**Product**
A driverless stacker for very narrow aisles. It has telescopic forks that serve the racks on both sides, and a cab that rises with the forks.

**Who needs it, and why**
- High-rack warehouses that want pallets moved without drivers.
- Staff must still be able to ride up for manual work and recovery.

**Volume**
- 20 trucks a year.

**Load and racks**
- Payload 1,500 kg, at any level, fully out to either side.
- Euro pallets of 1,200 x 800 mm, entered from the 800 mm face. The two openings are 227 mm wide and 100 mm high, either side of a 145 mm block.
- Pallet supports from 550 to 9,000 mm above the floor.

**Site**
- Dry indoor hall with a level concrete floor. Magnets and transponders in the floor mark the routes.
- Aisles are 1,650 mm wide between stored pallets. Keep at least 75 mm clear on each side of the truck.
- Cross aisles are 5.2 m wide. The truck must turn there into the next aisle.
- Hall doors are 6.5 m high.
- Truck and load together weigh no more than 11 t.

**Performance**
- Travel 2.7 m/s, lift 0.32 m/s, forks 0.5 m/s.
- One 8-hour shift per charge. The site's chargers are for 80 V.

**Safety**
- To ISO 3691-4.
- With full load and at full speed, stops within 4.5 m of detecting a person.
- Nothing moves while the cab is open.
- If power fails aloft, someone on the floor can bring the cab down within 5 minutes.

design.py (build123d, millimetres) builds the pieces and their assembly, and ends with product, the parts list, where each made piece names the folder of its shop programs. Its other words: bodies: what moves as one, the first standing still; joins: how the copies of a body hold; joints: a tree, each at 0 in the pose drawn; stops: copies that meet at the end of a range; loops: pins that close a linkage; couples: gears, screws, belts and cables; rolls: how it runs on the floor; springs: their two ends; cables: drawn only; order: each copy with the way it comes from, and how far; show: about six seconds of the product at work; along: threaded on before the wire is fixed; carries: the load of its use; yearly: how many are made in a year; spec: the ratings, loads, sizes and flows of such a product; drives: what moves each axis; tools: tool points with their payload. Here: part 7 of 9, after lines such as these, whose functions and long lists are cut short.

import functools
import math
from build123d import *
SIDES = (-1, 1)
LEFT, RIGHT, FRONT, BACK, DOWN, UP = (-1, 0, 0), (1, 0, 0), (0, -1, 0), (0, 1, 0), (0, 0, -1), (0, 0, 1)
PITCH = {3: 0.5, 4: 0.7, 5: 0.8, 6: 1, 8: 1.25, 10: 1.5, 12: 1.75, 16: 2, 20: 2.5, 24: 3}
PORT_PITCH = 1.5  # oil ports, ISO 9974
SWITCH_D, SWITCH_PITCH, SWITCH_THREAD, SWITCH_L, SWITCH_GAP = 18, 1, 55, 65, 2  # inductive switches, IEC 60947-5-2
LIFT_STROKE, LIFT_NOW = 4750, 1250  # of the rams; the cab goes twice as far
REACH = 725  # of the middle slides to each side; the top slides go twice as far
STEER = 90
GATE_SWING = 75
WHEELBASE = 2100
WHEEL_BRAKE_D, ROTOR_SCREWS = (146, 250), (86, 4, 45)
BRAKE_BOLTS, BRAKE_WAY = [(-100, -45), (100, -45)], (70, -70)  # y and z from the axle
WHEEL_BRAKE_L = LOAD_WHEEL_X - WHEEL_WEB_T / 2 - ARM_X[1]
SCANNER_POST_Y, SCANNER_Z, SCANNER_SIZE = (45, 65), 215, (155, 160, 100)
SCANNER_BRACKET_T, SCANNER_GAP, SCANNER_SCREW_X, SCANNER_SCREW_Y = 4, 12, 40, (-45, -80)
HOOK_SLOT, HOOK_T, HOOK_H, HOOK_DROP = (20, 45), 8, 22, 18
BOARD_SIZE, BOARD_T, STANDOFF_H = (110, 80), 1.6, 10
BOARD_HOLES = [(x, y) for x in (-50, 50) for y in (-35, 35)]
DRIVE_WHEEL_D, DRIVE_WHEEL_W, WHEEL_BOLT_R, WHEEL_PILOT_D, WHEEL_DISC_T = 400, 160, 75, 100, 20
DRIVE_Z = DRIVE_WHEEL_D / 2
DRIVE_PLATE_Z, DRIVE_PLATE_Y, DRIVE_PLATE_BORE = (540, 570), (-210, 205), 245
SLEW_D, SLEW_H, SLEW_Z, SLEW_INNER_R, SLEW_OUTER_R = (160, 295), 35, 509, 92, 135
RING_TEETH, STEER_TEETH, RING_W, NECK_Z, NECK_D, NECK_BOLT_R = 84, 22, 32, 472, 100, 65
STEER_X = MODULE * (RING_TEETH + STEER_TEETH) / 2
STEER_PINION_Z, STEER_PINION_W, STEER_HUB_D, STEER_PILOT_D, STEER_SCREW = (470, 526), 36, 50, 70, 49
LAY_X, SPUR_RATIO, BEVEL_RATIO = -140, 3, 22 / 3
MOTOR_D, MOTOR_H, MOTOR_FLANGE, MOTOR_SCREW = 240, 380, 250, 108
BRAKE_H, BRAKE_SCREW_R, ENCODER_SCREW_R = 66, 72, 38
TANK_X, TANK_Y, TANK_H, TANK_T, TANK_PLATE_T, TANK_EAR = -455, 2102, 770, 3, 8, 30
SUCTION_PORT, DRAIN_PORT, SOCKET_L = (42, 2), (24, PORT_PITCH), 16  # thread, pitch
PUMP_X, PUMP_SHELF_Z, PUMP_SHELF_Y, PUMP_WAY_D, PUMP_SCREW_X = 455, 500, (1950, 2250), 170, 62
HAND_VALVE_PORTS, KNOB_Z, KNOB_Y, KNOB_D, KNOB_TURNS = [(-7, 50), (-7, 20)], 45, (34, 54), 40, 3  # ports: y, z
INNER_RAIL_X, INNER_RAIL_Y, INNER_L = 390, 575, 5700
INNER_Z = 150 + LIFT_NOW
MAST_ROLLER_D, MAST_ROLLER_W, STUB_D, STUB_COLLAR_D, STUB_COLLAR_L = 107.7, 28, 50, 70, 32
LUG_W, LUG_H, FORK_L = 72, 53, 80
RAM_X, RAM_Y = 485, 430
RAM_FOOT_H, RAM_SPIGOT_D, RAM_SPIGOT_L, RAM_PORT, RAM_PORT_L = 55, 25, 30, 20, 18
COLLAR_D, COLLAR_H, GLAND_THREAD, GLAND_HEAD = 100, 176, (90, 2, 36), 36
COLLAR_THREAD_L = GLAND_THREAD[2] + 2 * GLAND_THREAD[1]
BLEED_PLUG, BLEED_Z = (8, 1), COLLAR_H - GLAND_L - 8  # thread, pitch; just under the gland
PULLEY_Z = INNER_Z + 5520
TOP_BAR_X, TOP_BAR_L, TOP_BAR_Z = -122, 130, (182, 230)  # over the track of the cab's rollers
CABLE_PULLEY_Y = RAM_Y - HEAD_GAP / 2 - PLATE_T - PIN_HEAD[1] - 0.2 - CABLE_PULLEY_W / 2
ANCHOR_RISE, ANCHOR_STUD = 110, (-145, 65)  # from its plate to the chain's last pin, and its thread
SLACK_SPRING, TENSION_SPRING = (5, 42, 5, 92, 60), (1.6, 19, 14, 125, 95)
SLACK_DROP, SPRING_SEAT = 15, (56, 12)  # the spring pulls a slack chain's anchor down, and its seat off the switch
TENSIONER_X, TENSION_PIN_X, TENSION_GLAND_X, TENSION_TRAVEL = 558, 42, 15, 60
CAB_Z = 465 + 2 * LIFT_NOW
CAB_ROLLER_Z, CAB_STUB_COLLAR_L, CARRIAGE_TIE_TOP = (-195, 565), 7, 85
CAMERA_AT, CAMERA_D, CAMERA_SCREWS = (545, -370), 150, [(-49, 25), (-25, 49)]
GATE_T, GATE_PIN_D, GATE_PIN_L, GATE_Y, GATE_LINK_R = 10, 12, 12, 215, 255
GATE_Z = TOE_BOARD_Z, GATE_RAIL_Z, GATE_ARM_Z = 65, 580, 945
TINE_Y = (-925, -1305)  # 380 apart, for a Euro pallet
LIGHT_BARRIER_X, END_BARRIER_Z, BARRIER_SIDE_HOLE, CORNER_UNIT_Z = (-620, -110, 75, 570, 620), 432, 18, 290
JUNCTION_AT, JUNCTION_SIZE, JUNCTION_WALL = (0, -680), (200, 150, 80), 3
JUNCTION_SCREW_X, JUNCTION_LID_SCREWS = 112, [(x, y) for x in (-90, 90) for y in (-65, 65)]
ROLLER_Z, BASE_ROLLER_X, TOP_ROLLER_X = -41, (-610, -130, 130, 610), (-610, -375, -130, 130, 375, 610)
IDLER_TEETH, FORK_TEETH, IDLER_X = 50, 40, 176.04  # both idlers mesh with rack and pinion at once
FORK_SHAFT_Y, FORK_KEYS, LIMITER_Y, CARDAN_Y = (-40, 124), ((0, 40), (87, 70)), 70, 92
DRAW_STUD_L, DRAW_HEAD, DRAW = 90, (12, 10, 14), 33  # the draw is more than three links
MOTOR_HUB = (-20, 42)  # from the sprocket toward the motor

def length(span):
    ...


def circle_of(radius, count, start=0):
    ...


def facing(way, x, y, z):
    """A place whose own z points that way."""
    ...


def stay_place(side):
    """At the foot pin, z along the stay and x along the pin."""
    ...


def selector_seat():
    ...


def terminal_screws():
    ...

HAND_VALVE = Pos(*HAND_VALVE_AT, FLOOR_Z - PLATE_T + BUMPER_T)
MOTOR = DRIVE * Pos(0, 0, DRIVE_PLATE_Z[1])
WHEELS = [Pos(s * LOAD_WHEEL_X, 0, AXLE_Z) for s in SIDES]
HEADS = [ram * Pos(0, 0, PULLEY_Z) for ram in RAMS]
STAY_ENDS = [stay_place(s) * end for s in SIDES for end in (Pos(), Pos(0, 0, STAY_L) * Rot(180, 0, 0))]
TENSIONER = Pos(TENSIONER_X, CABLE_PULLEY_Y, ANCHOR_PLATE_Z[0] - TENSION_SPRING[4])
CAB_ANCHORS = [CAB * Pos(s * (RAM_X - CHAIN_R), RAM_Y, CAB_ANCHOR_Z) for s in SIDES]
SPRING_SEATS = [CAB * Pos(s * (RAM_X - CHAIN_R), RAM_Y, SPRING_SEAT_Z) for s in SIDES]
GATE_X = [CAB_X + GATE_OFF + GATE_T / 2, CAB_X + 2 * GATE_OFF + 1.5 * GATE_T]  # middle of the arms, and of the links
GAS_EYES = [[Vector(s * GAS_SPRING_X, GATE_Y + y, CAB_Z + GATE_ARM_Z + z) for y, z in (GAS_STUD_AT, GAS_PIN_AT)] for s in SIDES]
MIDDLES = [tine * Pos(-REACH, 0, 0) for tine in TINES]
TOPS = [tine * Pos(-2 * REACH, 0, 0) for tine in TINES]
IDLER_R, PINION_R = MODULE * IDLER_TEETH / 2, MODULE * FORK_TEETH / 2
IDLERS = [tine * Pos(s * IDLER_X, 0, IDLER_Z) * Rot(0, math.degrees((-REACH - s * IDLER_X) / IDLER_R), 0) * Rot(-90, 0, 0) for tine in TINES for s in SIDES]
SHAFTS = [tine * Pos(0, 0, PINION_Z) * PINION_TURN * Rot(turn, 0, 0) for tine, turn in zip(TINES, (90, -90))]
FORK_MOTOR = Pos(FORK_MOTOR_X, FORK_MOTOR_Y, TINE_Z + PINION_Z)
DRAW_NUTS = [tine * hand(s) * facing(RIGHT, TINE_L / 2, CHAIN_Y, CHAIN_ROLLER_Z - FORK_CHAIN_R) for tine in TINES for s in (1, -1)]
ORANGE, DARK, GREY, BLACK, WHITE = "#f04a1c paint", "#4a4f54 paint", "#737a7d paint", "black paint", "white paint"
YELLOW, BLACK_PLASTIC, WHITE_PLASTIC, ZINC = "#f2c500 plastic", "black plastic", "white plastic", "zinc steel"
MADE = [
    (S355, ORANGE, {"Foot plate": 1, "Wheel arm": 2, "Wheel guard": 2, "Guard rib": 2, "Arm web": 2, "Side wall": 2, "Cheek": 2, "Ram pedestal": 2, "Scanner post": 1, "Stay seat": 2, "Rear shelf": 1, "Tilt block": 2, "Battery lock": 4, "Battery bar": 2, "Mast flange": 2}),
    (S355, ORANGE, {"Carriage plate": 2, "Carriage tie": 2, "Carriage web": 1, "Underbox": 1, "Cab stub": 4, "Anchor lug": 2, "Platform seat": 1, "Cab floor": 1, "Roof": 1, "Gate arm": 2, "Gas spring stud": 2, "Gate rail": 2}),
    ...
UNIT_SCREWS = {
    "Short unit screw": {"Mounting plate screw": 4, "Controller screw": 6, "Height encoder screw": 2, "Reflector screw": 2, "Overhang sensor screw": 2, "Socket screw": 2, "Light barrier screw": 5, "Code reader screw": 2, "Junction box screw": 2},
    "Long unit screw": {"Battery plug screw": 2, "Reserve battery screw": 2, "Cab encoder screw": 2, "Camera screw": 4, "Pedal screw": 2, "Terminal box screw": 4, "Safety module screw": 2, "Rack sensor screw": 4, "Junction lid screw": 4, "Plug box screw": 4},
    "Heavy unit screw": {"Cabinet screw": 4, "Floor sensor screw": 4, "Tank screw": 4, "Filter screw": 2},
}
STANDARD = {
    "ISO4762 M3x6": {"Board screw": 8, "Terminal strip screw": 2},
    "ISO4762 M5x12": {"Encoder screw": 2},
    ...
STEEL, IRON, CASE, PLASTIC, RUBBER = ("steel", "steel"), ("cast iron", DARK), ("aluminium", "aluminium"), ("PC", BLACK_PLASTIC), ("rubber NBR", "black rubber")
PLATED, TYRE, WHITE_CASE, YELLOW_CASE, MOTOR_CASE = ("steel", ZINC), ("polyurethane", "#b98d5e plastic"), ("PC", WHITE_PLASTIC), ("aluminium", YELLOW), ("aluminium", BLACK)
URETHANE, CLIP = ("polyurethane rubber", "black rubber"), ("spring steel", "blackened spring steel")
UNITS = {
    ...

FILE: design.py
    "polyurethane buffer 40 x 85, 90 Shore A, M10": {"Cab buffer": (2, URETHANE, 150)},
    "traction battery 80 V 775 Ah, 40 lead cells 5 PzS, tray DIN 43536 A, 1028 x 855 x 784": {"Battery": (1, ("steel", DARK), 1863000)},
    "battery roller track 1010 x 60": {"Roller track": (2, PLATED, 8500)},
    "reserve battery 77 V 1.1 Ah, 24 lithium iron phosphate cells, with charger from 80 V, 30 A breaker and three-step switch": {"Reserve battery": (1, YELLOW_CASE, 2600)},
    "battery connector 80 V 640 A, with handle and mounting foot": {"Battery socket": (1, PLASTIC, 1000), "Battery plug": (1, PLASTIC, 1100)},
    "covered terminal block, two poles of 400 A": {"Power terminal": (1, PLASTIC, 900)},
    "fuse 400 A in its holder": {"Main fuse": (1, PLASTIC, 200)},
    "fuse 40 A in its holder": {"Servo fuse": (2, PLASTIC, 90)},
    "contactor 80 V 400 A, coil 24 V": {"Main contactor": (1, PLASTIC, 1300)},
    "inverter 80 V 450 A, CAN": {"Traction inverter": (1, CASE, 5200), "Pump inverter": (1, CASE, 5200)},
    "inverter 80 V 50 A, CAN": {"Servo inverter": (2, CASE, 1300)},
    "converter 80 V to 24 V, 20 A, fused": {"Converter": (1, CASE, 1200)},
    "vehicle computer 24 V 30 W, with WLAN": {"Vehicle computer": (1, ("aluminium", BLACK), 2800)},
    "two-channel safety controller 24 V": {"Safety controller": (1, ("PC", YELLOW), 800)},
    "safe input module 24 V, twelve two-channel inputs, CANopen Safety, with Ethernet switch, IP67": {"Cab safety module": (1, ("PC", YELLOW), 550)},
    "hexagon standoff M3 x 10, male and female": {"Standoff": (4, ("brass", "brass"), 2)},
    "WLAN antenna M16": {"Antenna": (1, ("PC", ORANGE), 150)},
    "signal lamp 24 V 4 W, red and green": {"Signal lamp foot": (1, PLASTIC, 140), "Red signal lamp": (1, ("PC", "#d0281e plastic"), 60), "Green signal lamp": (1, ("PC", "#2fd08a plastic"), 60)},
    "horn 24 V 3 W, M20": {"Horn": (1, WHITE_CASE, 180)},
    "emergency stop, two contacts 24 V, M20": {"Emergency stop body": (3, ("PC", YELLOW), 50), "Emergency stop button": (3, ("PC", "#d0281e plastic"), 15)},
    "key switch 24 V, M20": {"Key switch": (2, PLASTIC, 60)},
    "dead-man foot switch, two contacts 24 V": {"Dead-man pedal": (1, ("aluminium", BLACK), 900)},
    "selector switch, manual or automatic, 24 V, M16": {"Mode selector": (1, PLASTIC, 60)},
    "two-channel inductive safety switch 24 V, M18x1": {"Mast end switch": (1, PLATED, 70), "Chain switch": (2, PLATED, 70), "Gate switch": (2, PLATED, 70), "Centre switch": (2, PLATED, 70)},
    "thin nut M18x1": {"Switch nut": (7, PLATED, 8)},
    "safety laser scanner 24 V 19 W": {"Safety scanner": (2, YELLOW_CASE, 2900), "Safety scanner window": (2, PLASTIC, 400)},
    "floor magnet sensor bar 24 V, CAN": {"Magnet bar": (1, WHITE_CASE, 1900)},
    "floor transponder reader 24 V, CAN": {"Floor sensor": (2, WHITE_CASE, 500)},
    "end of aisle magnet switch 24 V": {"Aisle sensor": (2, PLASTIC, 500)},
    "absolute laser height encoder 24 V, CAN": {"Height encoder": (1, CASE, 400)},
    "two-channel absolute draw-wire encoder 24 V, 6 m": {"Cab encoder": (1, CASE, 900)},
    "self-adhesive reflector 50 x 50, for the height encoder": {"Encoder reflector": (1, ("acrylic", WHITE_PLASTIC), 6)},
    "hooded reflector for light barriers": {"Height reflector": (1, ("aluminium", "#c9ced2 paint"), 900)},
    "laser rack sensor 24 V 8 W": {"Rack sensor": (2, YELLOW_CASE, 1000), "Rack sensor window": (2, PLASTIC, 150)},
    "diffuse light sensor 24 V, with background suppression, 2 m": {"Light barrier": (6, PLASTIC, 50)},
    "code reader 24 V 5 W": {"Code reader": (1, WHITE_CASE, 450)},
    "laser distance sensor 24 V 3 W, CAN": {"Overhang sensor": (1, WHITE_CASE, 180)},
    "sensor plug box 24 V, M12": {"Tine plug box": (2, WHITE_CASE, 120)},
    "two-tier spring terminal strip, 16 ways, with bridges": {"Terminal strip": (1, ("PA6", "grey plastic"), 70)},
    "dome camera 24 V 6 W": {"Camera housing": (2, WHITE_CASE, 900), "Camera dome": (2, PLASTIC, 100)},
    "LED work lamp 24 V 5 W, M8": {"Work lamp": (4, WHITE_CASE, 120)},
    "joystick 24 V, CAN, M16": {"Joystick": (2, PLASTIC, 150)},
    "steering disc with encoder 24 V, M20": {"Steering disc": (1, PLASTIC, 600)},
    "terminal box 160 x 140, IP65": {"Cab terminal box": (1, CASE, 900)},
    "multipole socket 24 V, with mounting foot": {"Platform socket": (1, ("aluminium", GREY), 600)},
    "junction box 200 x 150 x 86, IP65, with glands": {"Junction box": (1, ("aluminium", GREY), 900), "Junction lid": (1, ("aluminium", GREY), 450)},
    "sealed mast roller bearing 107.7 x 50 x 28": {"Mast roller": (8, STEEL, 1500)},
    "sealed mast roller bearing 107.7 x 50 x 46": {"Side roller": (4, STEEL, 2450)},
    "sealed yoke track roller NATV 15, 15 x 35 x 19": {"Base roller": (16, STEEL, 105)},
    "sealed yoke track roller NATV 12, 12 x 32 x 15": {"Top roller": (24, STEEL, 70), "Chain roller": (4, STEEL, 70)},
    "shaft circlip DIN 471 15 x 1, groove 14.3 x 1.1": {"Base roller circlip": (16, CLIP, 0.7)},
    "shaft circlip DIN 471 12 x 1, groove 11.5 x 1.1": {"Top roller circlip": (24, CLIP, 0.5)},
    "shim ring DIN 988 20 x 28 x 0.5": {"Side pad shim": (16, STEEL, 1.2)},
    "fork head 20, with stud M24": {"Stay fork": (4, ("steel", DARK), 1300)},
    "anchor M20 x 210 for leaf chain BL846": {"Chain anchor": (4, PLATED, 910)},
    "anchor M6 x 90 for leaf chain AL322": {"Chain tensioner": (4, PLATED, 30)},
    "connecting pin 3.58 x 10 for leaf chain AL322": {"Chain pin": (4, STEEL, 1)},
    "gas spring with eyes 8/18, stroke 80, length 245, 300 N": {"Gas spring tube": (2, ("steel", BLACK), 98), "Gas spring rod": (2, ("steel", "chrome"), 68)},
    "countersunk socket screw DIN 7991 M16x35, 10.9": {"Centre rail screw, thread lock": (3, PLATED, 65), "Rod screw, thread lock": (2, PLATED, 65)},
    "shoulder screw 8 x 12, M6": {"Gas spring screw, thread lock": (2, STEEL, 11)},
    "shoulder screw 12 x 40, M10": {"Cable keeper, thread lock": (2, STEEL, 60)},
    "shoulder screw 12 x 120, M10": {"Tension screw, thread lock": (2, STEEL, 130)},
    "shoulder screw 16 x 40, M12": {"Cable pulley screw, thread lock": (1, STEEL, 113)},
    "shoulder screw 12 x 12, M10, its thread cut to 10": {"Gate pin, thread lock": (12, STEEL, 32)},
    "thrust washer 12 x 24 x 1.5, PTFE on steel": {"Gate washer": (12, STEEL, 4)},
    "washer 10.5 x 36 x 3": {"End washer": (5, PLATED, 22)},
    "washer 13 x 50 x 4": {"Pin washer": (2, PLATED, 57)},
    "parallel key DIN 6885 A 8 x 7 x 50": {"Motor key": (2, STEEL, 21)},
    "parallel key DIN 6885 A 8 x 7 x 40": {"Pinion key": (2, STEEL, 17)},
    "parallel key DIN 6885 A 8 x 7 x 70": {"Coupling key": (2, STEEL, 30)},
    "torque limiter 350 N m, with sprocket 12B-1, 23 teeth": {"Torque limiter": (1, STEEL, 2600)},
    "sprocket 12B-1, 23 teeth, bore 25": {"Motor sprocket": (1, STEEL, 2200)},
    "roller chain 12B-1, 48 links": {"Drive chain": (1, ("steel", "blackened steel"), 1100)},
    "double cardan shaft 50 x 196, bores 25": {"Cardan shaft": (1, ("steel", "blackened steel"), 2100)},
}


def thread(male, size, starts, way, reach, pitch=None):
    return [{"male": male, "d": size, "pitch": pitch or PITCH[size], "from": list(p), "to": [a + reach * b for a, b in zip(p, way)]} for p in starts]


def stud(size, reach, way=DOWN, start=(0, 0, 0), pitch=None):
    return thread(True, size, [start], way, reach, pitch)


def level(points, z):
    return [(x, y, z) for x, y in points]


THREADS = {
    "Standoff": stud(3, 5) + thread(False, 3, [(0, 0, STANDOFF_H)], DOWN, 7),
    "Antenna": stud(16, 18), "Signal lamp foot": stud(16, 18, BACK), "Joystick": stud(16, 22), "Work lamp": stud(8, 14),
    "Horn": stud(20, 20), "Emergency stop body": stud(20, 18), "Key switch": stud(20, 18), "Steering disc": stud(20, 12),
    "Mast buffer": stud(10, 16), "Cab buffer": stud(10, 16), "Gate pin, thread lock": stud(10, GATE_T), "Cable pulley screw, thread lock": stud(12, 18),
    "Suction fitting": stud(SUCTION_PORT[0], 15, pitch=SUCTION_PORT[1]), "Drain plug": stud(DRAIN_PORT[0], 15, pitch=DRAIN_PORT[1]), "Bleed plug": stud(BLEED_PLUG[0], 8, pitch=BLEED_PLUG[1]),
    "Burst valve": stud(RAM_PORT, 16, LEFT, pitch=PORT_PITCH),
    **{name: stud(SWITCH_D, SWITCH_THREAD, pitch=SWITCH_PITCH) for name in ("Mast end switch", "Chain switch", "Gate switch", "Centre switch")},
    "Switch nut": thread(False, SWITCH_D, [(0, 0, 0)], UP, 4, SWITCH_PITCH), "Mast cable gland": stud(20, 9, pitch=1.5), "Mode selector": stud(16, 18),
    "Gas spring screw, thread lock": stud(6, 11), "Cable keeper, thread lock": stud(10, 16), "Tension screw, thread lock": stud(10, 16),
    **{name: stud(16, 26, DOWN, (0, 0, -9)) for name in ("Centre rail screw, thread lock", "Rod screw, thread lock")},
    "Wheel brake": thread(False, 12, [(z, y, 0) for y, z in BRAKE_BOLTS], UP, 24),
    "Wheel brake rotor": thread(False, 10, level(circle_of(*ROTOR_SCREWS), WHEEL_BRAKE_L), DOWN, 24),
    "Stay fork": stud(24, 100, UP, (0, 0, FORK_L)), "Chain anchor": stud(20, length(ANCHOR_STUD), DOWN, (0, 0, ANCHOR_STUD[1])), "Chain tensioner": stud(6, DRAW_STUD_L),
    "Safety scanner": [t for s in SIDES for t in thread(False, 8, [(s * SCANNER_SIZE[0] / 2, y, 0) for y in SCANNER_SCREW_Y], (-s, 0, 0), 14)],
    "Slewing bearing inner ring": thread(False, 10, level(circle_of(SLEW_INNER_R, 12), 0), UP, SLEW_H),
    "Steering motor shaft": thread(False, 10, [(0, 0, STEER_PINION_Z[0] + 1 - DRIVE_PLATE_Z[1])], UP, 22),
    "Gearbox housing": thread(False, 12, level(circle_of(NECK_BOLT_R, 6, 15), NECK_Z), DOWN, 15),
    "Gearbox output": thread(False, 16, level(circle_of(WHEEL_BOLT_R, 7), 0), DOWN, 23),
    "Traction motor": thread(False, 8, level(circle_of(BRAKE_SCREW_R, 3, 90), MOTOR_H), DOWN, 18),
    "Brake": thread(False, 5, [(s * ENCODER_SCREW_R, 0, BRAKE_H) for s in SIDES], DOWN, 12),
    "Pump motor": thread(False, 10, [(s * PUMP_SCREW_X, 0, 0) for s in SIDES], UP, 22),
    "Camera housing": thread(False, 6, level(CAMERA_SCREWS, 0), DOWN, 14),
    "Light barrier": thread(False, 6, [(0, 0, 0)], DOWN, 14) + thread(False, 6, [(18, 0, -BARRIER_SIDE_HOLE)], LEFT, 10),
    "Code reader": thread(False, 6, [(0, 0, s * 25) for s in SIDES], LEFT, 14),
    "Junction box": thread(False, 6, level(JUNCTION_LID_SCREWS, JUNCTION_SIZE[2]), DOWN, 14) + thread(False, 3, level(BOARD_HOLES + terminal_screws(), STANDOFF_H), DOWN, 7),
    "Torque limiter": thread(False, 6, [(-45, 0, CARDAN_Y - LIMITER_Y - 7)], RIGHT, 32),
    "Motor sprocket": thread(False, 6, [(-27.5, 0, MOTOR_HUB[1] - 6)], RIGHT, 15),
    "Cardan shaft": thread(False, 6, [(-25, 0, s * (abs(length(TINE_Y)) / 2 - CARDAN_Y - 15)) for s in SIDES], RIGHT, 12.5),
    "Ram gland": stud(GLAND_THREAD[0], GLAND_THREAD[2] - 4, DOWN, (0, 0, -4), GLAND_THREAD[1]),
    "Ram collar": thread(False, GLAND_THREAD[0], [(0, 0, COLLAR_H)], DOWN, COLLAR_THREAD_L, GLAND_THREAD[1]),
}

COUNT, PIECES, USES = {}, {}, {}
for name, counts in UNIT_SCREWS.items():
    COUNT |= counts
    USES |= {use: (name, sum(list(counts.values())[:k])) for k, use in enumerate(counts)}
for material, finish, counts in MADE:
    COUNT |= counts
    PIECES |= {name: {"folder": name.lower().replace(" ", "_"), "material": material, "finish": finish} for name in counts}
for standard, counts in STANDARD.items():
    COUNT |= counts
    PIECES |= {name: {"bought": standard} for name in counts}
for unit, parts in UNITS.items():
    for name, (count, (material, finish), grams) in parts.items():
        COUNT[name], PIECES[name] = count, {"bought": unit, "material": material, "finish": finish, "grams": grams}
for name, threads in THREADS.items():
    PIECES[name]["threads"] = threads
for name in ("Gate switch tab", "Centre switch tab"):
    PIECES[name]["folder"] = "switch_tab"
for name in ("Base roller circlip", "Top roller circlip"):
    PIECES[name]["flexible"] = True


def some(name, *numbers):
    listed, before = USES.get(name, (name, 0))
    return [f"{listed}-{before + n}" for n in numbers]


def every(*names):
    return [copy for name in names for copy in some(name, *range(1, COUNT[name] + 1))]


def portion(k, parts, listed):
    return listed[k * len(listed) // parts:(k + 1) * len(listed) // parts]


def share(k, parts, *names):
    """The k-th of so many equal shares of the copies: left and right, rear and front tine, or the sides of the tines."""
    return [copy for name in names for copy in portion(k, parts, every(name))]


def joined(how, name, *others):
    """Each copy with the copies that share its place in the others' lists; a list of copies may stand for a name."""
    pairs = []
    for other in others:
        a, b = (every(n) if isinstance(n, str) else n for n in (name, other))
        most = max(len(a), len(b))
        pairs += [[a[k * len(a) // most], b[k * len(b) // most], how] for k in range(most)]
    return pairs


def weld(name, *others):
    return joined("weld", name, *others)


# Joins; the welds are MAG fillets, butt welds at the side beams and oil-tight seams on tank and rams; the glue is elastic

GATE_POSTS = every("Left gate post", "Right gate post")
JOINS = [
    *weld("Foot plate", "Floor plate", "Wheel arm", "Side wall", "Cheek", "Ram pedestal", "Scanner post", "Wheel guard", "Guard rib", "Arm web"),
    *weld("Floor plate", "Side wall", "Front bulkhead", "Rear bulkhead", "Rear bumper", "Tilt block", "Battery bearer", "Drive bearer"),
    *weld("Side wall", "Cheek", "Front bulkhead", "Rear bulkhead", "Rear bumper", "Ledge", "Stay seat", some("Cover block", 3, 4)),
    *weld("Wheel arm", "Wheel guard", "Arm web", "Ledge", "Cheek"), *weld("Wheel guard", "Guard rib"), *weld("Ledge", "Arm web"),
    *weld("Skirt", "Wheel guard", "Guard rib", "Arm web", "Ledge", "Rear bumper", "Tilt block"),
    *weld("Battery guide", every("Front bulkhead", "Rear bulkhead")),
    *weld("Rear bulkhead", "Drive bearer", "Stay seat"),
    *weld("Pump shelf", ["Drive bearer-2", "Side wall-2"]),
    *weld("Stay lug", some("Stay seat", 1, 2) + some("Mast tie", 7, 7)),
    *weld("Rear bumper", some("Cover block", 1, 2)),
    *weld("Battery door", "Door hook"), *weld("Battery bar", "Battery lock"),
    *weld("Cabinet shell", "Cabinet side", "Cabinet strip"),
    *weld(every("Tank front wall", "Tank back wall"), "Tank base", "Tank lid"), *weld("Tank front wall", "Tank back wall", "Suction socket"), *weld("Tank base", "Drain socket"),
    *[pair for rail in every("Fixed rail", "Fixed centre rail") for pair in weld([rail], "Mast tie")],
    *weld("Fixed rail", "Mast flange", "Mast lug", "Ram guide", "Anchor plate", "Tie cheek", "Pad boss", some("Roller stub", 1, 2)), *weld(["Anchor plate-2"], "Tension lug"),
    *weld("Tie web", "Fixed centre rail", some("Mast tie", 5, 6, 7, 8)), *weld("Tie cheek", some("Tie web", 1, 2, 1, 2), some("Mast tie", 5, 6, 7, 8, 5, 6, 7, 8)),
    *weld("Stay tube", "Stay plug"),
    *weld("Ram tube", "Ram foot", "Ram collar"),
    *weld(some("Inner rail", 1, 3), some("Inner rail", 2, 4), "Lower mast wall", "Upper mast wall"),
    *weld(some("Inner rail", 2, 4), some("Roller stub", 3, 4)),
    *weld("Inner centre rail", "Lower mast wall", some("Side stub", 1, 2)),
    *weld("Upper mast wall", "Inner centre rail", "Mast rib", "Mast brace", "Reflector shelf"),
    *weld("Mast band", "Mast rib"), *weld("Lower mast wall", "Reflector tab"),
    *weld("Inner rail", "Head packer"), *weld("Head back cheek", "Head block", "Head bridge", "Cab stop"), *weld("Head front cheek", "Head block", "Head bridge"),
    *weld("Carriage plate", "Cab stub", "Anchor lug", "Platform seat", "Underbox", "Cab floor", "Back wall", "Backrest", "Roof"),
    *weld("Underbox", "Platform seat", "Backrest"), *weld("Cab floor", "Backrest", "Back wall"),
    *[pair for tie in every("Carriage tie") for pair in weld([tie], "Carriage plate")],
    *weld("Carriage tie", some("Side stub", 3, 4)), *weld("Carriage web", "Carriage tie", "Carriage plate"),
    *weld("Cab floor", "Back post", "Front wall", GATE_POSTS, "End post", "Toe keeper"),
    *weld("Back post", "Back wall", "Roof", GATE_POSTS),
    *weld("Roof", "Roof side bar", "Roof front bar"),
    *weld("Front wall", "Wall cap", "End post", "Front rib", "Front fin", "Front strap"),
    *weld("Wall cap", "End post", "Handrail post", "Console shelf"),
    *weld("Handrail post", "Handrail", "Gate catch", "Gate switch tab"),
    *weld("Gate arm", "Gas spring stud"),
    *weld("Side beam", "Back plate", "Front beam", "Belly plate", some("Cross beam", 1), some("Cross beam", 2)),
    *weld(some("Side beam", 1, 2, 1, 2), "Fork pedestal"),
    *weld("Platform gusset", "Side beam", "Back plate", "Belly plate"),
    *weld("Front beam", "Beam cap", "Rail post"),
    *weld("Motor plate", "Cross beam", ["Side beam-2"]),
    *weld("Fork pedestal", "Pedestal cap"),
    *weld("Low rail", "Rail post", "Rail end"), *weld("High rail", "Rail end"),
    *weld("Fork base plate", "Stop block", "Fork foot", some("Fork foot", 2, 1, 4, 3)), *weld("Centre switch tab", some("Fork base plate", 2, 4)),
    *joined("press", "Wheel bearing outer ring", "Load wheel"), *joined("press", "Wheel seal", "Load wheel"), *joined("press", "Wiper", "Ram gland"), *joined("press", "Stop tube", "Ram rod"),
    *joined("press", "Mast roller", every("Roller stub", "Cab stub")), *joined("press", "Side roller", "Side stub"),
    *joined("press", "Base roller pin", "Fork base plate", "Base roller"), *joined("press", "Top roller pin", "Top slide", "Top roller"), *joined("press", "Chain roller pin", "Rack", "Chain roller"),
    *joined("press", "Base side pad", "Fork base plate"), *joined("press", "Top side pad", "Top slide"),
    *joined("press", "Chain pin", "Top anchor"), *joined("press", "Gas spring pin", GATE_POSTS), *joined("press", "Post plug", "Rail post"),
    *joined("press", "Pulley bearing outer ring", "Chain pulley"),

    *joined("press", "Idler bearing outer ring", "Idler"),
    *joined("press", "Shaft bearing outer ring", "Bearing cover"),
    *joined("glue", "Floor mat", "Cab floor"), *joined("glue", "Wall lining", "Back wall"), *joined("glue", "Backrest pad", "Backrest"),
    *joined("glue", "Niche lining", "Carriage plate"), *joined("glue", "Window pane", "Window wall"), *joined("glue", "Encoder reflector", "Reflector tab"), *joined("glue", "Gate rail cap", "Gate rail"),
    *joined("rests", "Battery", "Roller track"), *joined("rests", "Door hook", "Side wall"),
]

# Bodies and joints

HANDS, TINE_NAMES = ("left", "right"), ("rear", "front")
CAB_FRAME = ("Carriage plate", "Carriage tie", "Carriage web", "Underbox", "Cab stub", "Anchor lug", "Platform seat", "Cab floor", "Back wall", "Back post", "Backrest", "Roof", "Roof side bar", "Roof front bar",
             "Front wall", "Wall cap", "End post", "Front rib", "Front fin", "Front strap", "Handrail post", "Handrail", "Left gate post", "Right gate post", "Gate catch", "Gate switch tab", "Toe keeper", "Console shelf")
CAB_FITTINGS = ("Floor mat", "Wall lining", "Backrest pad", "Niche lining", "Window wall", "Window pane", "Window wall screw, thread lock", "Fascia", "Fascia screw, thread lock", "Header", "Header screw, thread lock", "Work lamp", "Lamp nut",
                "Camera housing", "Camera dome", "Camera screw", "Platform socket", "Socket screw", "Gate stop", "Console", "Console screw", "Joystick", "Steering disc", "Cab terminal box", "Terminal box screw",
                "Cab safety module", "Safety module screw", "Overhang sensor", "Overhang sensor screw",
                "Wall grommet", "Shelf grommet", "Gas spring pin", "Gate switch", "Dead-man pedal", "Pedal screw", "Mode selector", "Slack chain spring", "Chain switch", "Cab encoder", "Cab encoder screw")
PLATFORM_PARTS = ("Back plate", "Platform bolt, thread lock", "Side beam", "Front beam", "Beam cap", "Cross beam", "Belly plate", "Platform gusset", "Motor plate", "Fork pedestal", "Pedestal cap", "Fork base screw, thread lock",
                  "Rail post", "Post plug", "Low rail", "High rail", "Rail end", "Light barrier", "Light barrier screw", "End barrier screw", "Code reader", "Code reader screw", "Rack sensor", "Rack sensor window", "Rack sensor screw",
                  "Junction box", "Junction lid", "Junction box screw", "Junction lid screw", "Terminal strip", "Terminal strip screw", "Fork motor", "Fork motor bolt, thread lock", "Drive chain")
FORK_BASES = ("Fork base plate", "Fork foot", "Stop block", "Base roller pin", "Base roller", "Base roller circlip", "Base side pad", "Base anchor", "Base anchor screw",
              "Centre switch tab", "Centre switch", "Tine plug box", "Plug box screw", "Idler bearing inner ring", "Idler spacer", "Idler pin", "Bearing cover", "Shaft bearing outer ring", "Bearing cover screw")
INNER_STAGE = ("Inner rail", "Inner centre rail", "Lower mast wall", "Upper mast wall", "Mast rib", "Mast brace", "Mast band", "Reflector shelf", "Height reflector", "Reflector screw", "Reflector tab", "Encoder reflector",
               "Head back cheek", "Head packer", "Head front cheek", "Head block", "Head bridge", "Cab stop", "Head screw, thread lock", "Pulley bearing inner ring", "Pulley spacer", "Pulley sleeve", "Pulley pin", "Pin washer", "Pin bolt, thread lock",
               "Chain guard sleeve", "Chain guard screw", "Cable pulley screw, thread lock", "Cable keeper, thread lock", "Ram rod", "Ram piston", "Stop tube", "Piston screw, thread lock", "Rod screw, thread lock")
GATE_PIN, END_BOLT = "Gate pin, thread lock", "End bolt, thread lock"


def gate_pins(*numbers):
    return some(GATE_PIN, *numbers) + some("Gate washer", *numbers)


BODIES = {
    "chassis": ["Foot plate-1"],
    "steering": every("Slewing bearing inner ring", "Ring gear", "Ring gear screw, thread lock", "Gearbox housing", "Gearbox screw, thread lock"),
    "drive wheel": every("Gearbox output", "Drive wheel", "Drive tyre", "Wheel bolt, thread lock"),
    "lay shaft": every("Gearbox lay shaft"),
    "traction rotor": every("Traction rotor", "Gearbox input", "Brake disc"),
    "steering pinion": every("Steering motor shaft", "Steering pinion") + ["Motor key-1", "End washer-1", f"{END_BOLT}-1"],
    "inner mast": every(*INNER_STAGE) + some("Roller stub", 3, 4) + some("Side stub", 1, 2) + some("Mast roller", 3, 4) + some("Side roller", 1, 2),
    "cable pulley": every("Cable pulley"),
    "cable tensioner": every("Tension bar", "Mast cable gland"),
    "lowering knob": every("Emergency lowering knob"),
    "cab": every(*CAB_FRAME, *CAB_FITTINGS, *PLATFORM_PARTS, *FORK_BASES) + share(1, 2, "Mast roller", "Side stub", "Side roller", "IO board", "Board screw")
    + share(2, 3, "Emergency stop body", "Emergency stop button") + some("Panel nut", 3, 4, 5) + gate_pins(1, 2, 3, 7, 8, 9) + every("Switch nut")[1:] + every("End washer")[1:] + every(END_BOLT)[1:],
    "fork shaft": every("Fork pinion", "Fork shaft", "Pinion key", "Coupling key", "Shaft bearing inner ring", "Torque limiter", "Cardan shaft") + every("Hub set screw, thread lock")[:5],
    "fork motor shaft": every("Fork motor shaft", "Motor sprocket") + ["Motor key-2", "Hub set screw, thread lock-6"],
}


def joint(name, kind, on, at, axis, moves=None, **more):
    return {"name": name, "type": kind, "on": on, "moves": moves or name, "at": [round(a, 3) for a in (at.position if isinstance(at, Location) else at)], "axis": list(axis), **more}


def spring(copy, place, size, lower, upper):
    return {"copy": copy, "from": [lower, list(place.position)], "to": [upper, list((place * Pos(0, 0, size[4])).position)]}


def couple(follows, drive, ratio, follower, driver, **more):
    return {"follows": follows, "drive": drive, "ratio": ratio, "between": [follower, driver], **more}


LIFT_RANGE, FORK_RANGE = [-LIFT_NOW, LIFT_STROKE - LIFT_NOW], [0, 2 * REACH]
CAB_RANGE = [-LIFT_NOW, round(PULLEY_Z + TOP_BAR_Z[0] - CAB_Z - CAB_ROLLER_Z[1] - MAST_ROLLER_D / 2, 2)]  # its stop lies 18 past the end of the lift
JOINTS = [
    joint("steering", "hinge", "chassis", (0, WHEELBASE, SLEW_Z + SLEW_H / 2), UP, range=[-STEER, STEER]),
    joint("traction", "hinge", "steering", (0, WHEELBASE, DRIVE_Z), RIGHT, "drive wheel"),
    joint("lay shaft", "hinge", "steering", (LAY_X, WHEELBASE, 370), UP),
    joint("traction rotor", "hinge", "steering", MOTOR, UP),
    joint("steering pinion", "hinge", "chassis", MOTOR * Pos(STEER_X, 0, 0), UP),
    joint("lift", "slide", "chassis", (0, INNER_RAIL_Y, INNER_Z), UP, "inner mast", range=LIFT_RANGE),
    joint("cab", "slide", "inner mast", (0, INNER_RAIL_Y, CAB_Z), UP, range=CAB_RANGE),
    joint("cable pulley", "hinge", "inner mast", (RAM_X, CABLE_PULLEY_Y, PULLEY_Z), BACK),
    joint("cable tensioner", "slide", "chassis", TENSIONER, UP, range=[0, TENSION_TRAVEL], holds_by="load"),
    joint("emergency lowering", "hinge", "chassis", HAND_VALVE * Pos(0, KNOB_Y[0], KNOB_Z), BACK, "lowering knob", range=[0, KNOB_TURNS * 360], holds_by=every("Emergency lowering valve", "Emergency lowering knob")),
    joint("fork shaft", "hinge", "cab", SHAFTS[0], BACK),
    joint("fork motor shaft", "hinge", "cab", FORK_MOTOR, BACK),
]
COUPLES = [
    couple("lay shaft", "traction", BEVEL_RATIO, "Gearbox lay shaft-1", "Gearbox output-1", unit=True),
    couple("traction rotor", "lay shaft", -SPUR_RATIO, "Gearbox input-1", "Gearbox lay shaft-1", unit=True),
    couple("steering pinion", "steering", -RING_TEETH / STEER_TEETH, "Steering pinion-1", "Ring gear-1"),
    {"follows": "cab", "drive": "lift", "ratio": 1, "cable": True},
    # The motor drives, and each rack passes from one idler to the other on its way; the couples name one idler and run from rack to motor
    couple("idler 1", "forks", math.degrees(1 / IDLER_R), "Idler-1", "Rack-1"),
    couple("fork shaft", "idler 1", -IDLER_TEETH / FORK_TEETH, "Fork pinion-1", "Idler-1"),
    *[couple(f"idler {n}", "fork shaft", -FORK_TEETH / IDLER_TEETH, f"Idler-{n}", f"Fork pinion-{(n + 1) // 2}") for n in (2, 3, 4)],
    couple("front middle slide", "idler 3", math.radians(IDLER_R), "Rack-2", "Idler-3"),
    {"follows": "fork motor shaft", "drive": "fork shaft", "between": ["Motor sprocket-1", "Torque limiter-1"], "belt": "Drive chain-1"},
]
STOPS = [
    {"joint": "lift", "at": LIFT_RANGE[0], "between": ["Inner rail-1", "Mast buffer-1"]},
    {"joint": "lift", "at": LIFT_RANGE[1], "between": ["Stop tube-1", "Ram gland-1"]},
    {"joint": "cab", "at": CAB_RANGE[1], "between": ["Mast roller-6", "Cab stop-1"]},
    {"joint": "cable tensioner", "at": 0, "between": ["Tension bar-1", "Tension screw, thread lock-1"]},
]
SPRINGS = [spring(copy, TENSIONER * Pos(s * TENSION_PIN_X, 0, 0), TENSION_SPRING, "cable tensioner", "chassis") for copy, s in zip(every("Cable spring"), SIDES)]
LOOPS = []

for k, (side, s) in enumerate(zip(HANDS, SIDES)):
    BODIES[f"{side} load wheel"] = share(k, 2, "Load wheel", "Load tyre", "Wheel bearing outer ring", "Wheel seal", "Wheel brake rotor", "Rotor screw, thread lock")
    BODIES[f"{side} chain pulley"] = share(k, 2, "Chain pulley", "Pulley bearing outer ring")
    BODIES[f"{side} chain anchor"] = some("Chain anchor", k + 3) + some("Anchor nut", k + 3, k + 7, k + 9) + share(k, 2, "Anchor lock nut", "Spring seat")
    BODIES[f"{side} gate"] = share(k, 2, "Gate arm", "Gate tip", "Gate tip screw", "Gas spring stud", "Gas spring washer", "Gas spring screw, thread lock") + gate_pins(6 * k + 6)
    BODIES[f"{side} gate rail"] = share(k, 2, "Gate rail", "Gate rail cap") + gate_pins(6 * k + 5)
    BODIES[f"{side} toe board"] = share(k, 2, "Toe board") + gate_pins(6 * k + 4)
    BODIES[f"{side} gate link"] = share(k, 2, "Gate link")
    BODIES[f"{side} gas spring"] = share(k, 2, "Gas spring tube")
    BODIES[f"{side} gas spring rod"] = share(k, 2, "Gas spring rod")
    upper, lower = GAS_EYES[k]
    JOINTS += [
        joint(f"{side} load wheel", "hinge", "chassis", WHEELS[k], RIGHT),
        joint(f"{side} chain pulley", "hinge", "inner mast", HEADS[k], BACK),
        joint(f"{side} chain anchor", "slide", "cab", CAB_ANCHORS[k], UP, range=[-SLACK_DROP, 0], holds_by="load"),
        joint(f"{side} gate", "hinge", "cab", (s * GATE_X[0], GATE_Y, CAB_Z + GATE_ARM_Z), LEFT, range=[0, GATE_SWING], holds_by=share(k, 2, "Gas spring tube", "Gas spring rod")),
        joint(f"{side} gate rail", "hinge", "cab", (s * GATE_X[0], GATE_Y, CAB_Z + GATE_RAIL_Z), LEFT),
        joint(f"{side} toe board", "hinge", "cab", (s * GATE_X[0], GATE_Y, CAB_Z + TOE_BOARD_Z), LEFT),
        joint(f"{side} gate link", "hinge", f"{side} gate", (s * GATE_X[1], GATE_Y - GATE_LINK_R, CAB_Z + GATE_ARM_Z), LEFT),
        joint(f"{side} gas spring", "hinge", f"{side} gate", upper, LEFT),
        joint(f"{side} gas spring rod", "slide", f"{side} gas spring", (upper + lower) / 2, (lower - upper).normalized()),
    ]
    LOOPS += [{"between": [f"{side} gate link", f"{side} {bar}"], "at": [s * GATE_X[1], GATE_Y - GATE_LINK_R, CAB_Z + z], "axis": LEFT} for bar, z in (("gate rail", GATE_RAIL_Z), ("toe board", TOE_BOARD_Z))]
    LOOPS.append({"between": [f"{side} gas spring rod", "cab"], "at": list(lower), "axis": LEFT})
    SPRINGS.append(spring(f"Slack chain spring-{k + 1}", SPRING_SEATS[k], SLACK_SPRING, f"{side} chain anchor", "cab"))
    STOPS += [{"joint": f"{side} chain anchor", "at": at, "between": [copy, f"Anchor lug-{k + 1}"]} for at, copy in ((0, f"Spring seat-{k + 1}"), (-SLACK_DROP, f"Anchor nut-{k + 3}"))]
    STOPS += [{"joint": f"{side} gate", "at": 0, "between": [f"Gate tip-{k + 1}", f"Gate catch-{k + 1}"]}, {"joint": f"{side} gate", "at": GATE_SWING, "between": [f"Gate arm-{k + 1}", f"Gate stop-{k + 1}"]}]

for k, (tine, drive) in enumerate(zip(TINE_NAMES, ("forks", "front middle slide"))):
    BODIES[f"{tine} middle slide"] = share(k, 2, "Middle slide", "Rack", "Rack screw, thread lock", "Chain roller pin", "Chain roller", "Middle stop screw, thread lock")
    BODIES[f"{tine} top slide"] = share(k, 2, "Top slide", "Top roller pin", "Top roller", "Top roller circlip", "Side pad shim", "Top side pad", "Top anchor", "Chain pin", "Top anchor screw, thread lock", "Top stop screw, thread lock")
    JOINTS += [
        joint(drive, "slide", "cab", MIDDLES[k] * Pos(0, 0, ROLLER_Z), RIGHT, f"{tine} middle slide", range=FORK_RANGE),
        joint(f"{tine} top slide", "slide", f"{tine} middle slide", TOPS[k] * Pos(0, 0, ROLLER_Z), RIGHT, range=FORK_RANGE),
    ]
    COUPLES.append({"follows": f"{tine} top slide", "drive": drive, "ratio": 1, "cable": True})
    STOPS += [{"joint": drive, "at": at, "between": [f"Middle stop screw, thread lock-{2 * k + n}", f"Stop block-{2 * k + n}"]} for n, at in zip((1, 2), FORK_RANGE)]

for k, nut in enumerate(DRAW_NUTS):
    name = f"chain tensioner {k + 1}"  # its chain holds the draw nut against the anchor
    BODIES[name] = share(k, 4, "Chain tensioner", "Tensioner nut", "Tensioner lock nut")
    JOINTS.append(joint(name, "slide", "cab", nut, (RIGHT, LEFT)[k % 2], range=[0, DRAW], holds_by="load"))
    STOPS += [{"joint": name, "at": at, "between": [f"{piece}-{k + 1}", f"Base anchor-{k + 1}"]} for at, piece in ((0, "Tensioner nut"), (DRAW, "Chain tensioner"))]

for k, idler in enumerate(IDLERS):
    BODIES[f"idler {k + 1}"] = share(k, 4, "Idler", "Idler bearing outer ring")
    JOINTS.append(joint(f"idler {k + 1}", "hinge", "cab", idler, BACK))


# Order of assembly

def put(names, way=UP, travel=100):
    """A name stands for all its copies."""
    return {"put": every(names) if names in list(COUNT) else [names] if isinstance(names, str) else names, "from": [round(a, 6) for a in way], "travel": travel}


def led(names, *path):
    """Along several straight moves, from its place outward."""
    return {"put": put(names)["put"], "path": [list(move) for move in path]}


def puts(way, travel, *names):
    return [put(name, way, travel) for name in names]


def sided(travel, *names, out=1):
    """The left copies from the left and the right ones from the right; from the middle if out is -1."""
    return [put(share(k, 2, name), (s * out, 0, 0), travel) for name in names for k, s in enumerate(SIDES)]


def built(group, steps, way=UP, travel=100, path=None):
    """A group that is built aside, and then its way in."""
    way_in = led(f"@{group}", *path) if path else put(f"@{group}", way, travel)
    return [{"group": group, "steps": [{"put": steps[0]["put"]}, *steps[1:]] if "put" in steps[0] else steps}, way_in]


def along(place, sign=1):
    return list(Plane(place).z_dir * sign)


def load_wheel_steps(k):
    out, inward = (SIDES[k], 0, 0), (-SIDES[k], 0, 0)
    steps = [put(share(k, 2, "Load wheel", "Load tyre"))]
    for n, s in enumerate(SIDES):
        steps += [put(share(2 * k + n, 4, *names), (s, 0, 0), 60) for names in (("Wheel bearing outer ring", "Wheel bearing inner ring"), ("Wheel seal",))]
    steps[3:3] = [put(share(k, 2, "Wheel sleeve"), RIGHT, 150), put(share(k, 2, "Wheel shim"), RIGHT, 60)]
    steps += [put(share(k, 2, "Wheel spacer"), inward, 60), put(share(k, 2, "Wheel brake", "Wheel brake rotor"), inward, 80), put(share(k, 2, "Rotor screw, thread lock"), out, 150)]
    return [*built(f"{HANDS[k]} load wheel", steps, UP, 400), put(share(k, 2, "Wheel axle"), out, 240),
            *[put(share(k, 2, name), inward, 60) for name in ("Axle cap", "Axle screw, thread lock", "Wheel brake screw, thread lock")]]


def ram_steps(k):
    rod = [put(share(k, 2, "Ram rod")), put(share(k, 2, "Stop tube"), DOWN, 110), put(share(k, 2, "Ram piston"), DOWN, 30), put(share(k, 2, "Piston screw, thread lock"), DOWN, 90)]
    gland = [put(share(k, 2, "Ram gland")), {"put": share(k, 2, "Rod guide tape"), "in_place": "wound"}, put(share(k, 2, "Rod seal"), UP, 40), put(share(k, 2, "Wiper"), UP, 20), put(share(k, 2, "Gland O-ring"), DOWN, 30)]
    steps = [put(share(k, 2, "Ram tube")), put(share(k, 2, "Ram foot"), DOWN, 30), put(share(k, 2, "Ram collar"), UP, 30), *built(f"{HANDS[k]} rod", rod, UP, 3800), *built(f"{HANDS[k]} gland", gland, UP, 1560)]
    return built(f"{HANDS[k]} ram", steps, UP, 6900)


def head_steps(k):
    frame = [put(share(k, 2, "Head back cheek")), put(share(k, 2, "Cab stop"), BACK, 30), put(share(k, 2, "Head block", "Head bridge"), FRONT, 30), put(share(k, 2, "Head front cheek"), FRONT, 30)]
    pulley = [put(share(k, 2, "Chain pulley"))]
    for n, s in enumerate(SIDES):
        pulley += [put(share(2 * k + n, 4, "Pulley bearing outer ring", "Pulley bearing inner ring"), (0, s, 0), 30), put(share(2 * k + n, 4, "Pulley spacer"), (0, s, 0), 20)]
    pulley.insert(3, put(share(k, 2, "Pulley sleeve"), BACK, 60))
    return [*built(f"{HANDS[k]} head", frame, UP, 400), put(share(k, 2, "Head screw, thread lock"), FRONT, 70), put(share(k, 2, "Rod screw, thread lock"), UP, 400), *built(f"{HANDS[k]} pulley", pulley, (SIDES[k], 0, 0), 160)]


def anchor_steps(n):
    nuts = some("Anchor lock nut", n - 2) * (n > 2) + some("Anchor nut", n)
    steps = built(f"chain anchor {n}", [put(some("Chain anchor", n)), *puts(DOWN, 215, *nuts)], UP, 160)
    if n > 2:
        steps += [put(some("Slack chain spring", n - 2), DOWN, 125), put(some("Spring seat", n - 2), DOWN, 125)]
    return steps + [put(some("Anchor nut", nut), DOWN, 105) for nut in ((n + 4, n + 6) if n > 2 else (n + 4,))]


def switch_steps(copy, n, way, nut_way):
    return [put(copy, way, 70), put(some("Switch nut", n), nut_way, 70)]


def battery_steps(k):
    s = SIDES[k]
    bar = [put(share(k, 2, "Battery bar")), put(share(k, 2, "Battery lock"), (s, 0, 0), 20)]
    door = [put(share(k, 2, "Battery door")), put(share(k, 2, "Door hook"), (-s, 0, 0), 20)]
    return [*built(f"{HANDS[k]} battery bar", bar, path=[(0, 0, 60), (s * 150, 0, 0)]), put(share(k, 2, "Lock bolt"), UP, 110), *built(f"{HANDS[k]} battery door", door, path=[(0, 0, HOOK_DROP + 3), (s * 60, 0, 0)])]


def stay_steps(k):
    steps = [put(share(k, 2, "Stay tube"))]
    for n in (2 * k, 2 * k + 1):
        end = [put(share(n, 4, "Stay fork")), put(share(n, 4, "Stay lock nut"), along(STAY_ENDS[n]), 80)]
        steps.append(put(share(n, 4, "Stay plug"), along(STAY_ENDS[n], -1), 80))
        steps += built(f"stay end {n + 1}", end, along(STAY_ENDS[n], -1), 70)
    out = list(Plane(stay_place(SIDES[k])).x_dir * SIDES[k])
    across = list(Plane(stay_place(SIDES[k])).y_dir)
    return [*built(f"{HANDS[k]} stay", steps, across, 200), put(share(k, 2, "Stay bolt"), out, 90), put(share(k, 2, "Stay nut"), [-a for a in out], 30)]


def gate_steps(k):
    out, inward, pins, washers = (SIDES[k], 0, 0), (-SIDES[k], 0, 0), share(k, 2, GATE_PIN), share(k, 2, "Gate washer")
    arm = [put(share(k, 2, "Gate arm")), put(share(k, 2, "Gas spring stud"), inward, 20), put(share(k, 2, "Gas spring tube", "Gas spring rod"), inward, 20),
           put(share(k, 2, "Gas spring washer"), inward, 20), put(share(k, 2, "Gas spring screw, thread lock"), inward, 30)]
    return [put(share(k, 2, "Gate stop"), out, 30), put(washers[:3], out, 30), *built(f"{HANDS[k]} gate arm", arm, UP, 290), put(share(k, 2, "Gas spring pin"), out, 60), put(share(k, 2, "Gate rail"), out, 40), put(share(k, 2, "Toe board"), UP, 80),
            put(pins[:3], out, 40), put(share(k, 2, "Gate tip"), UP, 150), put(share(k, 2, "Gate tip screw"), out, 40), put(washers[3:], out, 30), put(share(k, 2, "Gate link"), out, 40), put(pins[3:], out, 40),
            put(share(k, 2, "Gate rail cap"), FRONT, 40), *switch_steps(f"Gate switch-{k + 1}", k + 4, inward, inward)]


def tine_steps(k):
    tine, sides, inward = TINE_NAMES[k], [(2 * k, BACK, LEFT), (2 * k + 1, FRONT, RIGHT)], (FRONT, BACK)[k]
    base = [put(share(2 * k, 4, "Fork base plate")), put(share(k, 2, "Fork foot"), DOWN, 40), put(share(2 * k + 1, 4, "Fork base plate"), UP, 300)]
    top, rack = [put(share(k, 2, "Top slide"))], [put(share(k, 2, "Rack"))]
    rollers, anchors = [], []
    for n, out, end in sides:
        base += [put(share(n, 4, "Stop block"), out, 30)]
        rollers += [led(share(n, 4, "Base roller pin"), (0, -38 * out[1], 0), (0, 0, 60)), *[put(share(n, 4, name), out, 25) for name in ("Base roller", "Base roller circlip", "Base side pad")]]
        rack += [put(share(n, 4, "Chain roller pin"), out, 20), put(share(n, 4, "Chain roller"), out, 20)]
        top += [put(share(n, 4, "Top roller pin"), out, 35), *[put(share(n, 4, name), [-a for a in out], 25) for name in ("Top roller", "Top roller circlip", "Side pad shim", "Top side pad")]]
        top += [*built(f"top anchor {n + 1}", [put(share(n, 4, "Top anchor")), put(share(n, 4, "Chain pin"), out, 15)], DOWN, 60), put(share(n, 4, "Top anchor screw, thread lock"), UP, 30)]
        anchor = [put(share(n, 4, "Base anchor")), put(share(n, 4, "Chain tensioner"), end, 70), *[put(share(n, 4, nut), [-a for a in end], 20) for nut in ("Tensioner nut", "Tensioner lock nut")]]
        anchors += [*built(f"base anchor {n + 1}", anchor, path=[(-100 * end[0], 0, 0), (0, 0, -60)]), put(share(n, 4, "Base anchor screw"), out, 30)]
    slide = [put(share(k, 2, "Middle slide")), *built(f"{tine} rack", rack, DOWN, 60), put(share(k, 2, "Rack screw, thread lock"), UP, 30)]
    steps = [*base, put(share(k, 2, "Centre switch tab"), FRONT, 30), *rollers, *built(f"{tine} middle slide", slide, LEFT, 620), put(share(k, 2, "Middle stop screw, thread lock"), DOWN, 30), *anchors]
    steps += [*built(f"{tine} top slide", top, LEFT, 620), put(share(k, 2, "Top stop screw, thread lock"), UP, 30)]
    for n in (2 * k, 2 * k + 1):
        idler = [put(share(n, 4, "Idler")), put(share(n, 4, "Idler bearing outer ring", "Idler bearing inner ring"), BACK, 30), put(share(2 * n, 8, "Idler spacer"), FRONT, 30), put(share(2 * n + 1, 8, "Idler spacer"), BACK, 30)]
        steps += [*built(f"idler {n + 1}", idler, DOWN, 270), put(share(n, 4, "Idler pin"), BACK, 90), put(some("End washer", n + 2), FRONT, 20), put(some(END_BOLT, n + 2), FRONT, 30)]
    radial = list(Plane(SHAFTS[k]).x_dir)
    shaft = [put(share(k, 2, "Fork shaft")), put(share(k, 2, "Pinion key"), radial, 20), put(share(k, 2, "Fork pinion"), [-a for a in inward], 80), put(some("Hub set screw, thread lock", k + 1), [-a for a in radial], 25)]
    steps += built(f"{tine} pinion", shaft, inward, 90)
    for n, out, end in sides:
        cover = [put(share(n, 4, "Bearing cover")), put(share(n, 4, "Shaft bearing outer ring", "Shaft bearing inner ring"), [-a for a in out], 30)]
        steps += [*built(f"bearing cover {n + 1}", cover, out, 120), put(share(n, 4, "Bearing cover screw"), out, 30)]
    return [*steps, put(share(k, 2, "Coupling key"), radial, 20), *switch_steps(f"Centre switch-{k + 1}", k + 6, DOWN, DOWN), put(share(k, 2, "Tine plug box"), FRONT, 30), put(share(k, 2, "Plug box screw"), FRONT, 30)]


def scanner_steps(k):
    out = (FRONT, BACK)[k]
    screws = [put(share(2 * n + k, 4, "Scanner screw"), (s * (1 - 2 * k), 0, 0), 30) for n, s in enumerate(SIDES)]
    return [put(share(k, 2, "Scanner bracket"), out, 30), put(share(k, 2, "Bracket screw"), out, 30), put(share(k, 2, "Safety scanner", "Safety scanner window"), out, 120), *screws]


CHASSIS_STEPS = [
    {"put": ["Foot plate-1"]}, put("Floor plate", BACK, 50), *puts(UP, 50, "Wheel arm", "Ram pedestal", "Scanner post", "Front bulkhead", "Rear bulkhead", "Battery bearer", "Drive bearer", "Cheek"),
    put("Battery guide-1", BACK, 50), put("Battery guide-2", FRONT, 50), put("Pump shelf", RIGHT, 50), *sided(50, "Side wall"), put("Rear bumper", BACK, 150), put("Cover block", BACK, 60),
    put("Stay seat"), put(some("Stay lug", 1, 2)), *sided(100, "Arm web", "Ledge", "Wheel guard", "Guard rib", "Tilt block", "Skirt"),
    *load_wheel_steps(0), *load_wheel_steps(1), put("Mast buffer"), put("Cab buffer"),
    *[step for k in (0, 1) for step in built(f"{HANDS[k]} tilt foot", [put(share(k, 2, "Tilt foot")), put(share(k, 2, "Tilt foot lock nut"), UP, 70)], DOWN, 60)],
    put("Valve block", BACK), put("Valve screw", BACK, 120), put(every("Emergency lowering valve", "Emergency lowering knob")), put("Lowering valve screw"),
    put("Reserve battery"), put("Reserve battery screw", UP, 30),
    *built("tank", [put("Tank base"), put("Tank front wall"), put("Tank back wall", UP, TANK_H), put("Suction socket", FRONT, 30), put("Drain socket", DOWN, 30), put("Tank lid"), put("Suction fitting", FRONT, 30)], path=[[0, 0, 210], [10, 0, 0], [0, 600, 0]]),
    led("Tank screw", (0, 0, 600), (-TANK_X, 0, 0), (0, 0, 600)), put("Drain plug", DOWN, 30), led("Return filter", (0, 0, 200), (0, 450, 0)), put("Filter screw", UP, 30),
    *built("pump set", [put("Pump motor"), put("Gear pump", DOWN, 30), put("Pump screw", DOWN, 50)], path=[[0, 0, 200], [-PUMP_X, 0, 0], [0, 0, 800]]),
    led(share(1, 2, "Motor screw"), (0, 0, 430), (-PUMP_X, 0, 0), (0, 0, 400)),
    *built("drive unit", [
        put("Drive plate"), put(every("Slewing bearing outer ring", "Slewing bearing inner ring"), DOWN, 30), put("Outer ring screw", DOWN, 60), put("Ring gear", DOWN, 30), put("Ring gear screw, thread lock", DOWN, 60),
        put("Steering stop", DOWN, 30), put("Steering stop screw, thread lock", UP, 60),
        put(every("Gearbox housing", "Gearbox input", "Gearbox lay shaft", "Gearbox output"), DOWN, 80), put("Gearbox screw, thread lock", UP, 120),
        put(every("Steering motor", "Steering motor shaft"), UP, 120), put("Steering motor screw", UP, 400),
        put("Motor key-1", along(Rot(0, 0, 180 / STEER_TEETH) * facing(RIGHT, 0, 0, 0)), 20), put("Steering pinion", DOWN, 70), put("End washer-1", DOWN, 20), put(f"{END_BOLT}-1", DOWN, 30),
        put(every("Drive wheel", "Drive tyre"), RIGHT, 220), put("Wheel bolt, thread lock", RIGHT, 110),
        put(every("Traction motor", "Traction rotor"), UP, 120), put(share(0, 2, "Motor screw"), UP, 45),
        put(every("Brake", "Brake disc"), UP, 110), put("Brake screw", UP, 90), put("Traction encoder", UP, 40), put("Encoder screw", UP, 20),
    ], UP, 1300),
    put("Drive plate screw", UP, 60),
    *built("power panel", [put("Cooling plate"), put(every("Traction inverter", "Pump inverter", "Servo inverter", "Converter", "Power terminal", "Main fuse", "Servo fuse", "Main contactor"), BACK), put("Inverter screw", BACK, 30)], UP, 650),
    put("Cooling plate screw", BACK, 35), put(every("Battery socket", "Battery plug"), FRONT, 30), led("Battery plug screw", (0, -120, 0), (0, 0, 400)),
    put("Sensor strip", FRONT, 30), put("Sensor strip screw", FRONT, 30), put("Strip top screw", FRONT, 30), put("Height encoder", FRONT, 30), put("Height encoder screw", FRONT, 30),
]
INNER_STEPS = [
    put("Inner rail-1"), put("Inner rail-2", LEFT, 50), put(every("Lower mast wall", "Upper mast wall"), BACK, 50), put("Inner rail-3", FRONT, 50), put("Inner rail-4", RIGHT, 50), put("Inner centre rail", FRONT, 50),
    put("Mast rib", FRONT, 50), put("Mast band", FRONT, 50), put(some("Side stub", 1, 2), BACK, 30), put("Reflector shelf", UP, 30), put("Mast brace", BACK, 50), put("Reflector tab", UP, 30), put("Head packer", FRONT, 30),
    put("Roller stub-3", LEFT, 60), put("Roller stub-4", RIGHT, 60), put("Mast roller-3", LEFT, 50), put("Mast roller-4", RIGHT, 50), put(some("Side roller", 1, 2), BACK, 50), put("Encoder reflector", BACK, 60),
]
MAST_STEPS = [
    put("Fixed rail-1"), put("Mast tie", BACK, 160), put("Fixed rail-2", FRONT, 160), put("Fixed centre rail", FRONT, 60), put("Tie web", BACK, 90), *sided(40, "Tie cheek"), put(some("Stay lug", 3, 4), DOWN, 30),
    *puts(FRONT, 150, "Mast flange", "Mast lug", "Ram guide", "Anchor plate"), put("Roller stub-1", RIGHT, 60), put("Roller stub-2", LEFT, 60), put("Mast roller-1", RIGHT, 50), put("Mast roller-2", LEFT, 50),
    put("Tension lug", FRONT, 30), *sided(60, "Pad boss", "Thrust pad", out=-1), *sided(60, "Pad screw", "Pad lock nut"),
    *built("inner stage", INNER_STEPS, DOWN, 7050),
]
SELECTOR_STEPS = [put("Mode selector", along(selector_seat()), 30), put("Panel nut-5", along(selector_seat(), -1), 290)]
CAB_STEPS = [
    put("Carriage plate-1"), put("Carriage tie", RIGHT, 30), put("Carriage web", BACK, 30), put("Backrest", RIGHT, 30), put("Underbox", RIGHT, 30), put("Carriage plate-2", RIGHT, 30), put("Platform seat", FRONT, 30), put("Cab floor", FRONT, 720), *sided(50, "Cab stub", "Anchor lug", "Back wall"),
    put(some("Side stub", 3, 4), BACK, 30), *sided(30, "Back post", "Toe keeper"), put(GATE_POSTS, UP, 30), put("Roof"), put("Roof side bar"), put("Roof front bar"), put("Front wall"), *sided(30, "End post"), *puts(FRONT, 50, "Front rib", "Front fin", "Front strap"),
    put("Wall cap"), put("Console shelf", BACK, 30), put("Handrail post"), put("Handrail"), *sided(30, "Gate catch"), put("Gate switch tab", BACK, 30),
    put(some("Mast roller", 5, 6), LEFT, 40), put(some("Mast roller", 7, 8), RIGHT, 40), put(some("Side roller", 3, 4), BACK, 50),
    *switch_steps("Chain switch-1", 2, RIGHT, LEFT), *switch_steps("Chain switch-2", 3, LEFT, RIGHT), *anchor_steps(3), *anchor_steps(4),
    put("Floor mat", UP, 20), put("Wall lining", FRONT, 30), put("Backrest pad", FRONT, 30), *sided(30, "Niche lining", out=-1),
    *built("header", [put("Header"), put(some("Work lamp", 3, 4), FRONT, 30), put("Lamp nut", BACK, 20)], DOWN, 110), put("Header screw, thread lock", DOWN, 20),
    *built("window", [put("Window wall"), put("Window pane", BACK, 20)], BACK, 30), put("Window wall screw, thread lock", BACK, 30),
    put("Fascia", FRONT, 20), put("Fascia screw, thread lock", FRONT, 20), put(some("Work lamp", 1, 2), FRONT, 30), *[put(share(k, 2, "Camera housing", "Camera dome"), DOWN, 30) for k in (0, 1)], put("Camera screw", UP, 50),
    put("Platform socket", FRONT, 30), put("Socket screw", FRONT, 20), put("Cab terminal box", DOWN, 30), put("Terminal box screw", DOWN, 30),
    *puts(DOWN, 30, "Cab safety module", "Safety module screw"), *puts(FRONT, 60, "Overhang sensor", "Overhang sensor screw"),
    put("Wall grommet", FRONT, 15), put("Shelf grommet", UP, 20), *built("console", [put("Console"), *SELECTOR_STEPS, put("Joystick", UP, 40), put(some("Panel nut", 3, 4), DOWN, 250)], UP, 400),
    led("Console screw", (0, 0, -40), (0, 250, 0), (0, 0, 500)), put("Steering disc", UP, 30), put(share(2, 3, "Emergency stop body", "Emergency stop button"), UP, 60),
    *[led(name, (0, 0, 40), (0, 250, 0), (0, 0, 1100)) for name in ("Dead-man pedal", "Pedal screw")], *gate_steps(0), *gate_steps(1),
]
SHAFT_SIDE = [-a for a in Plane(SHAFTS[0]).x_dir]
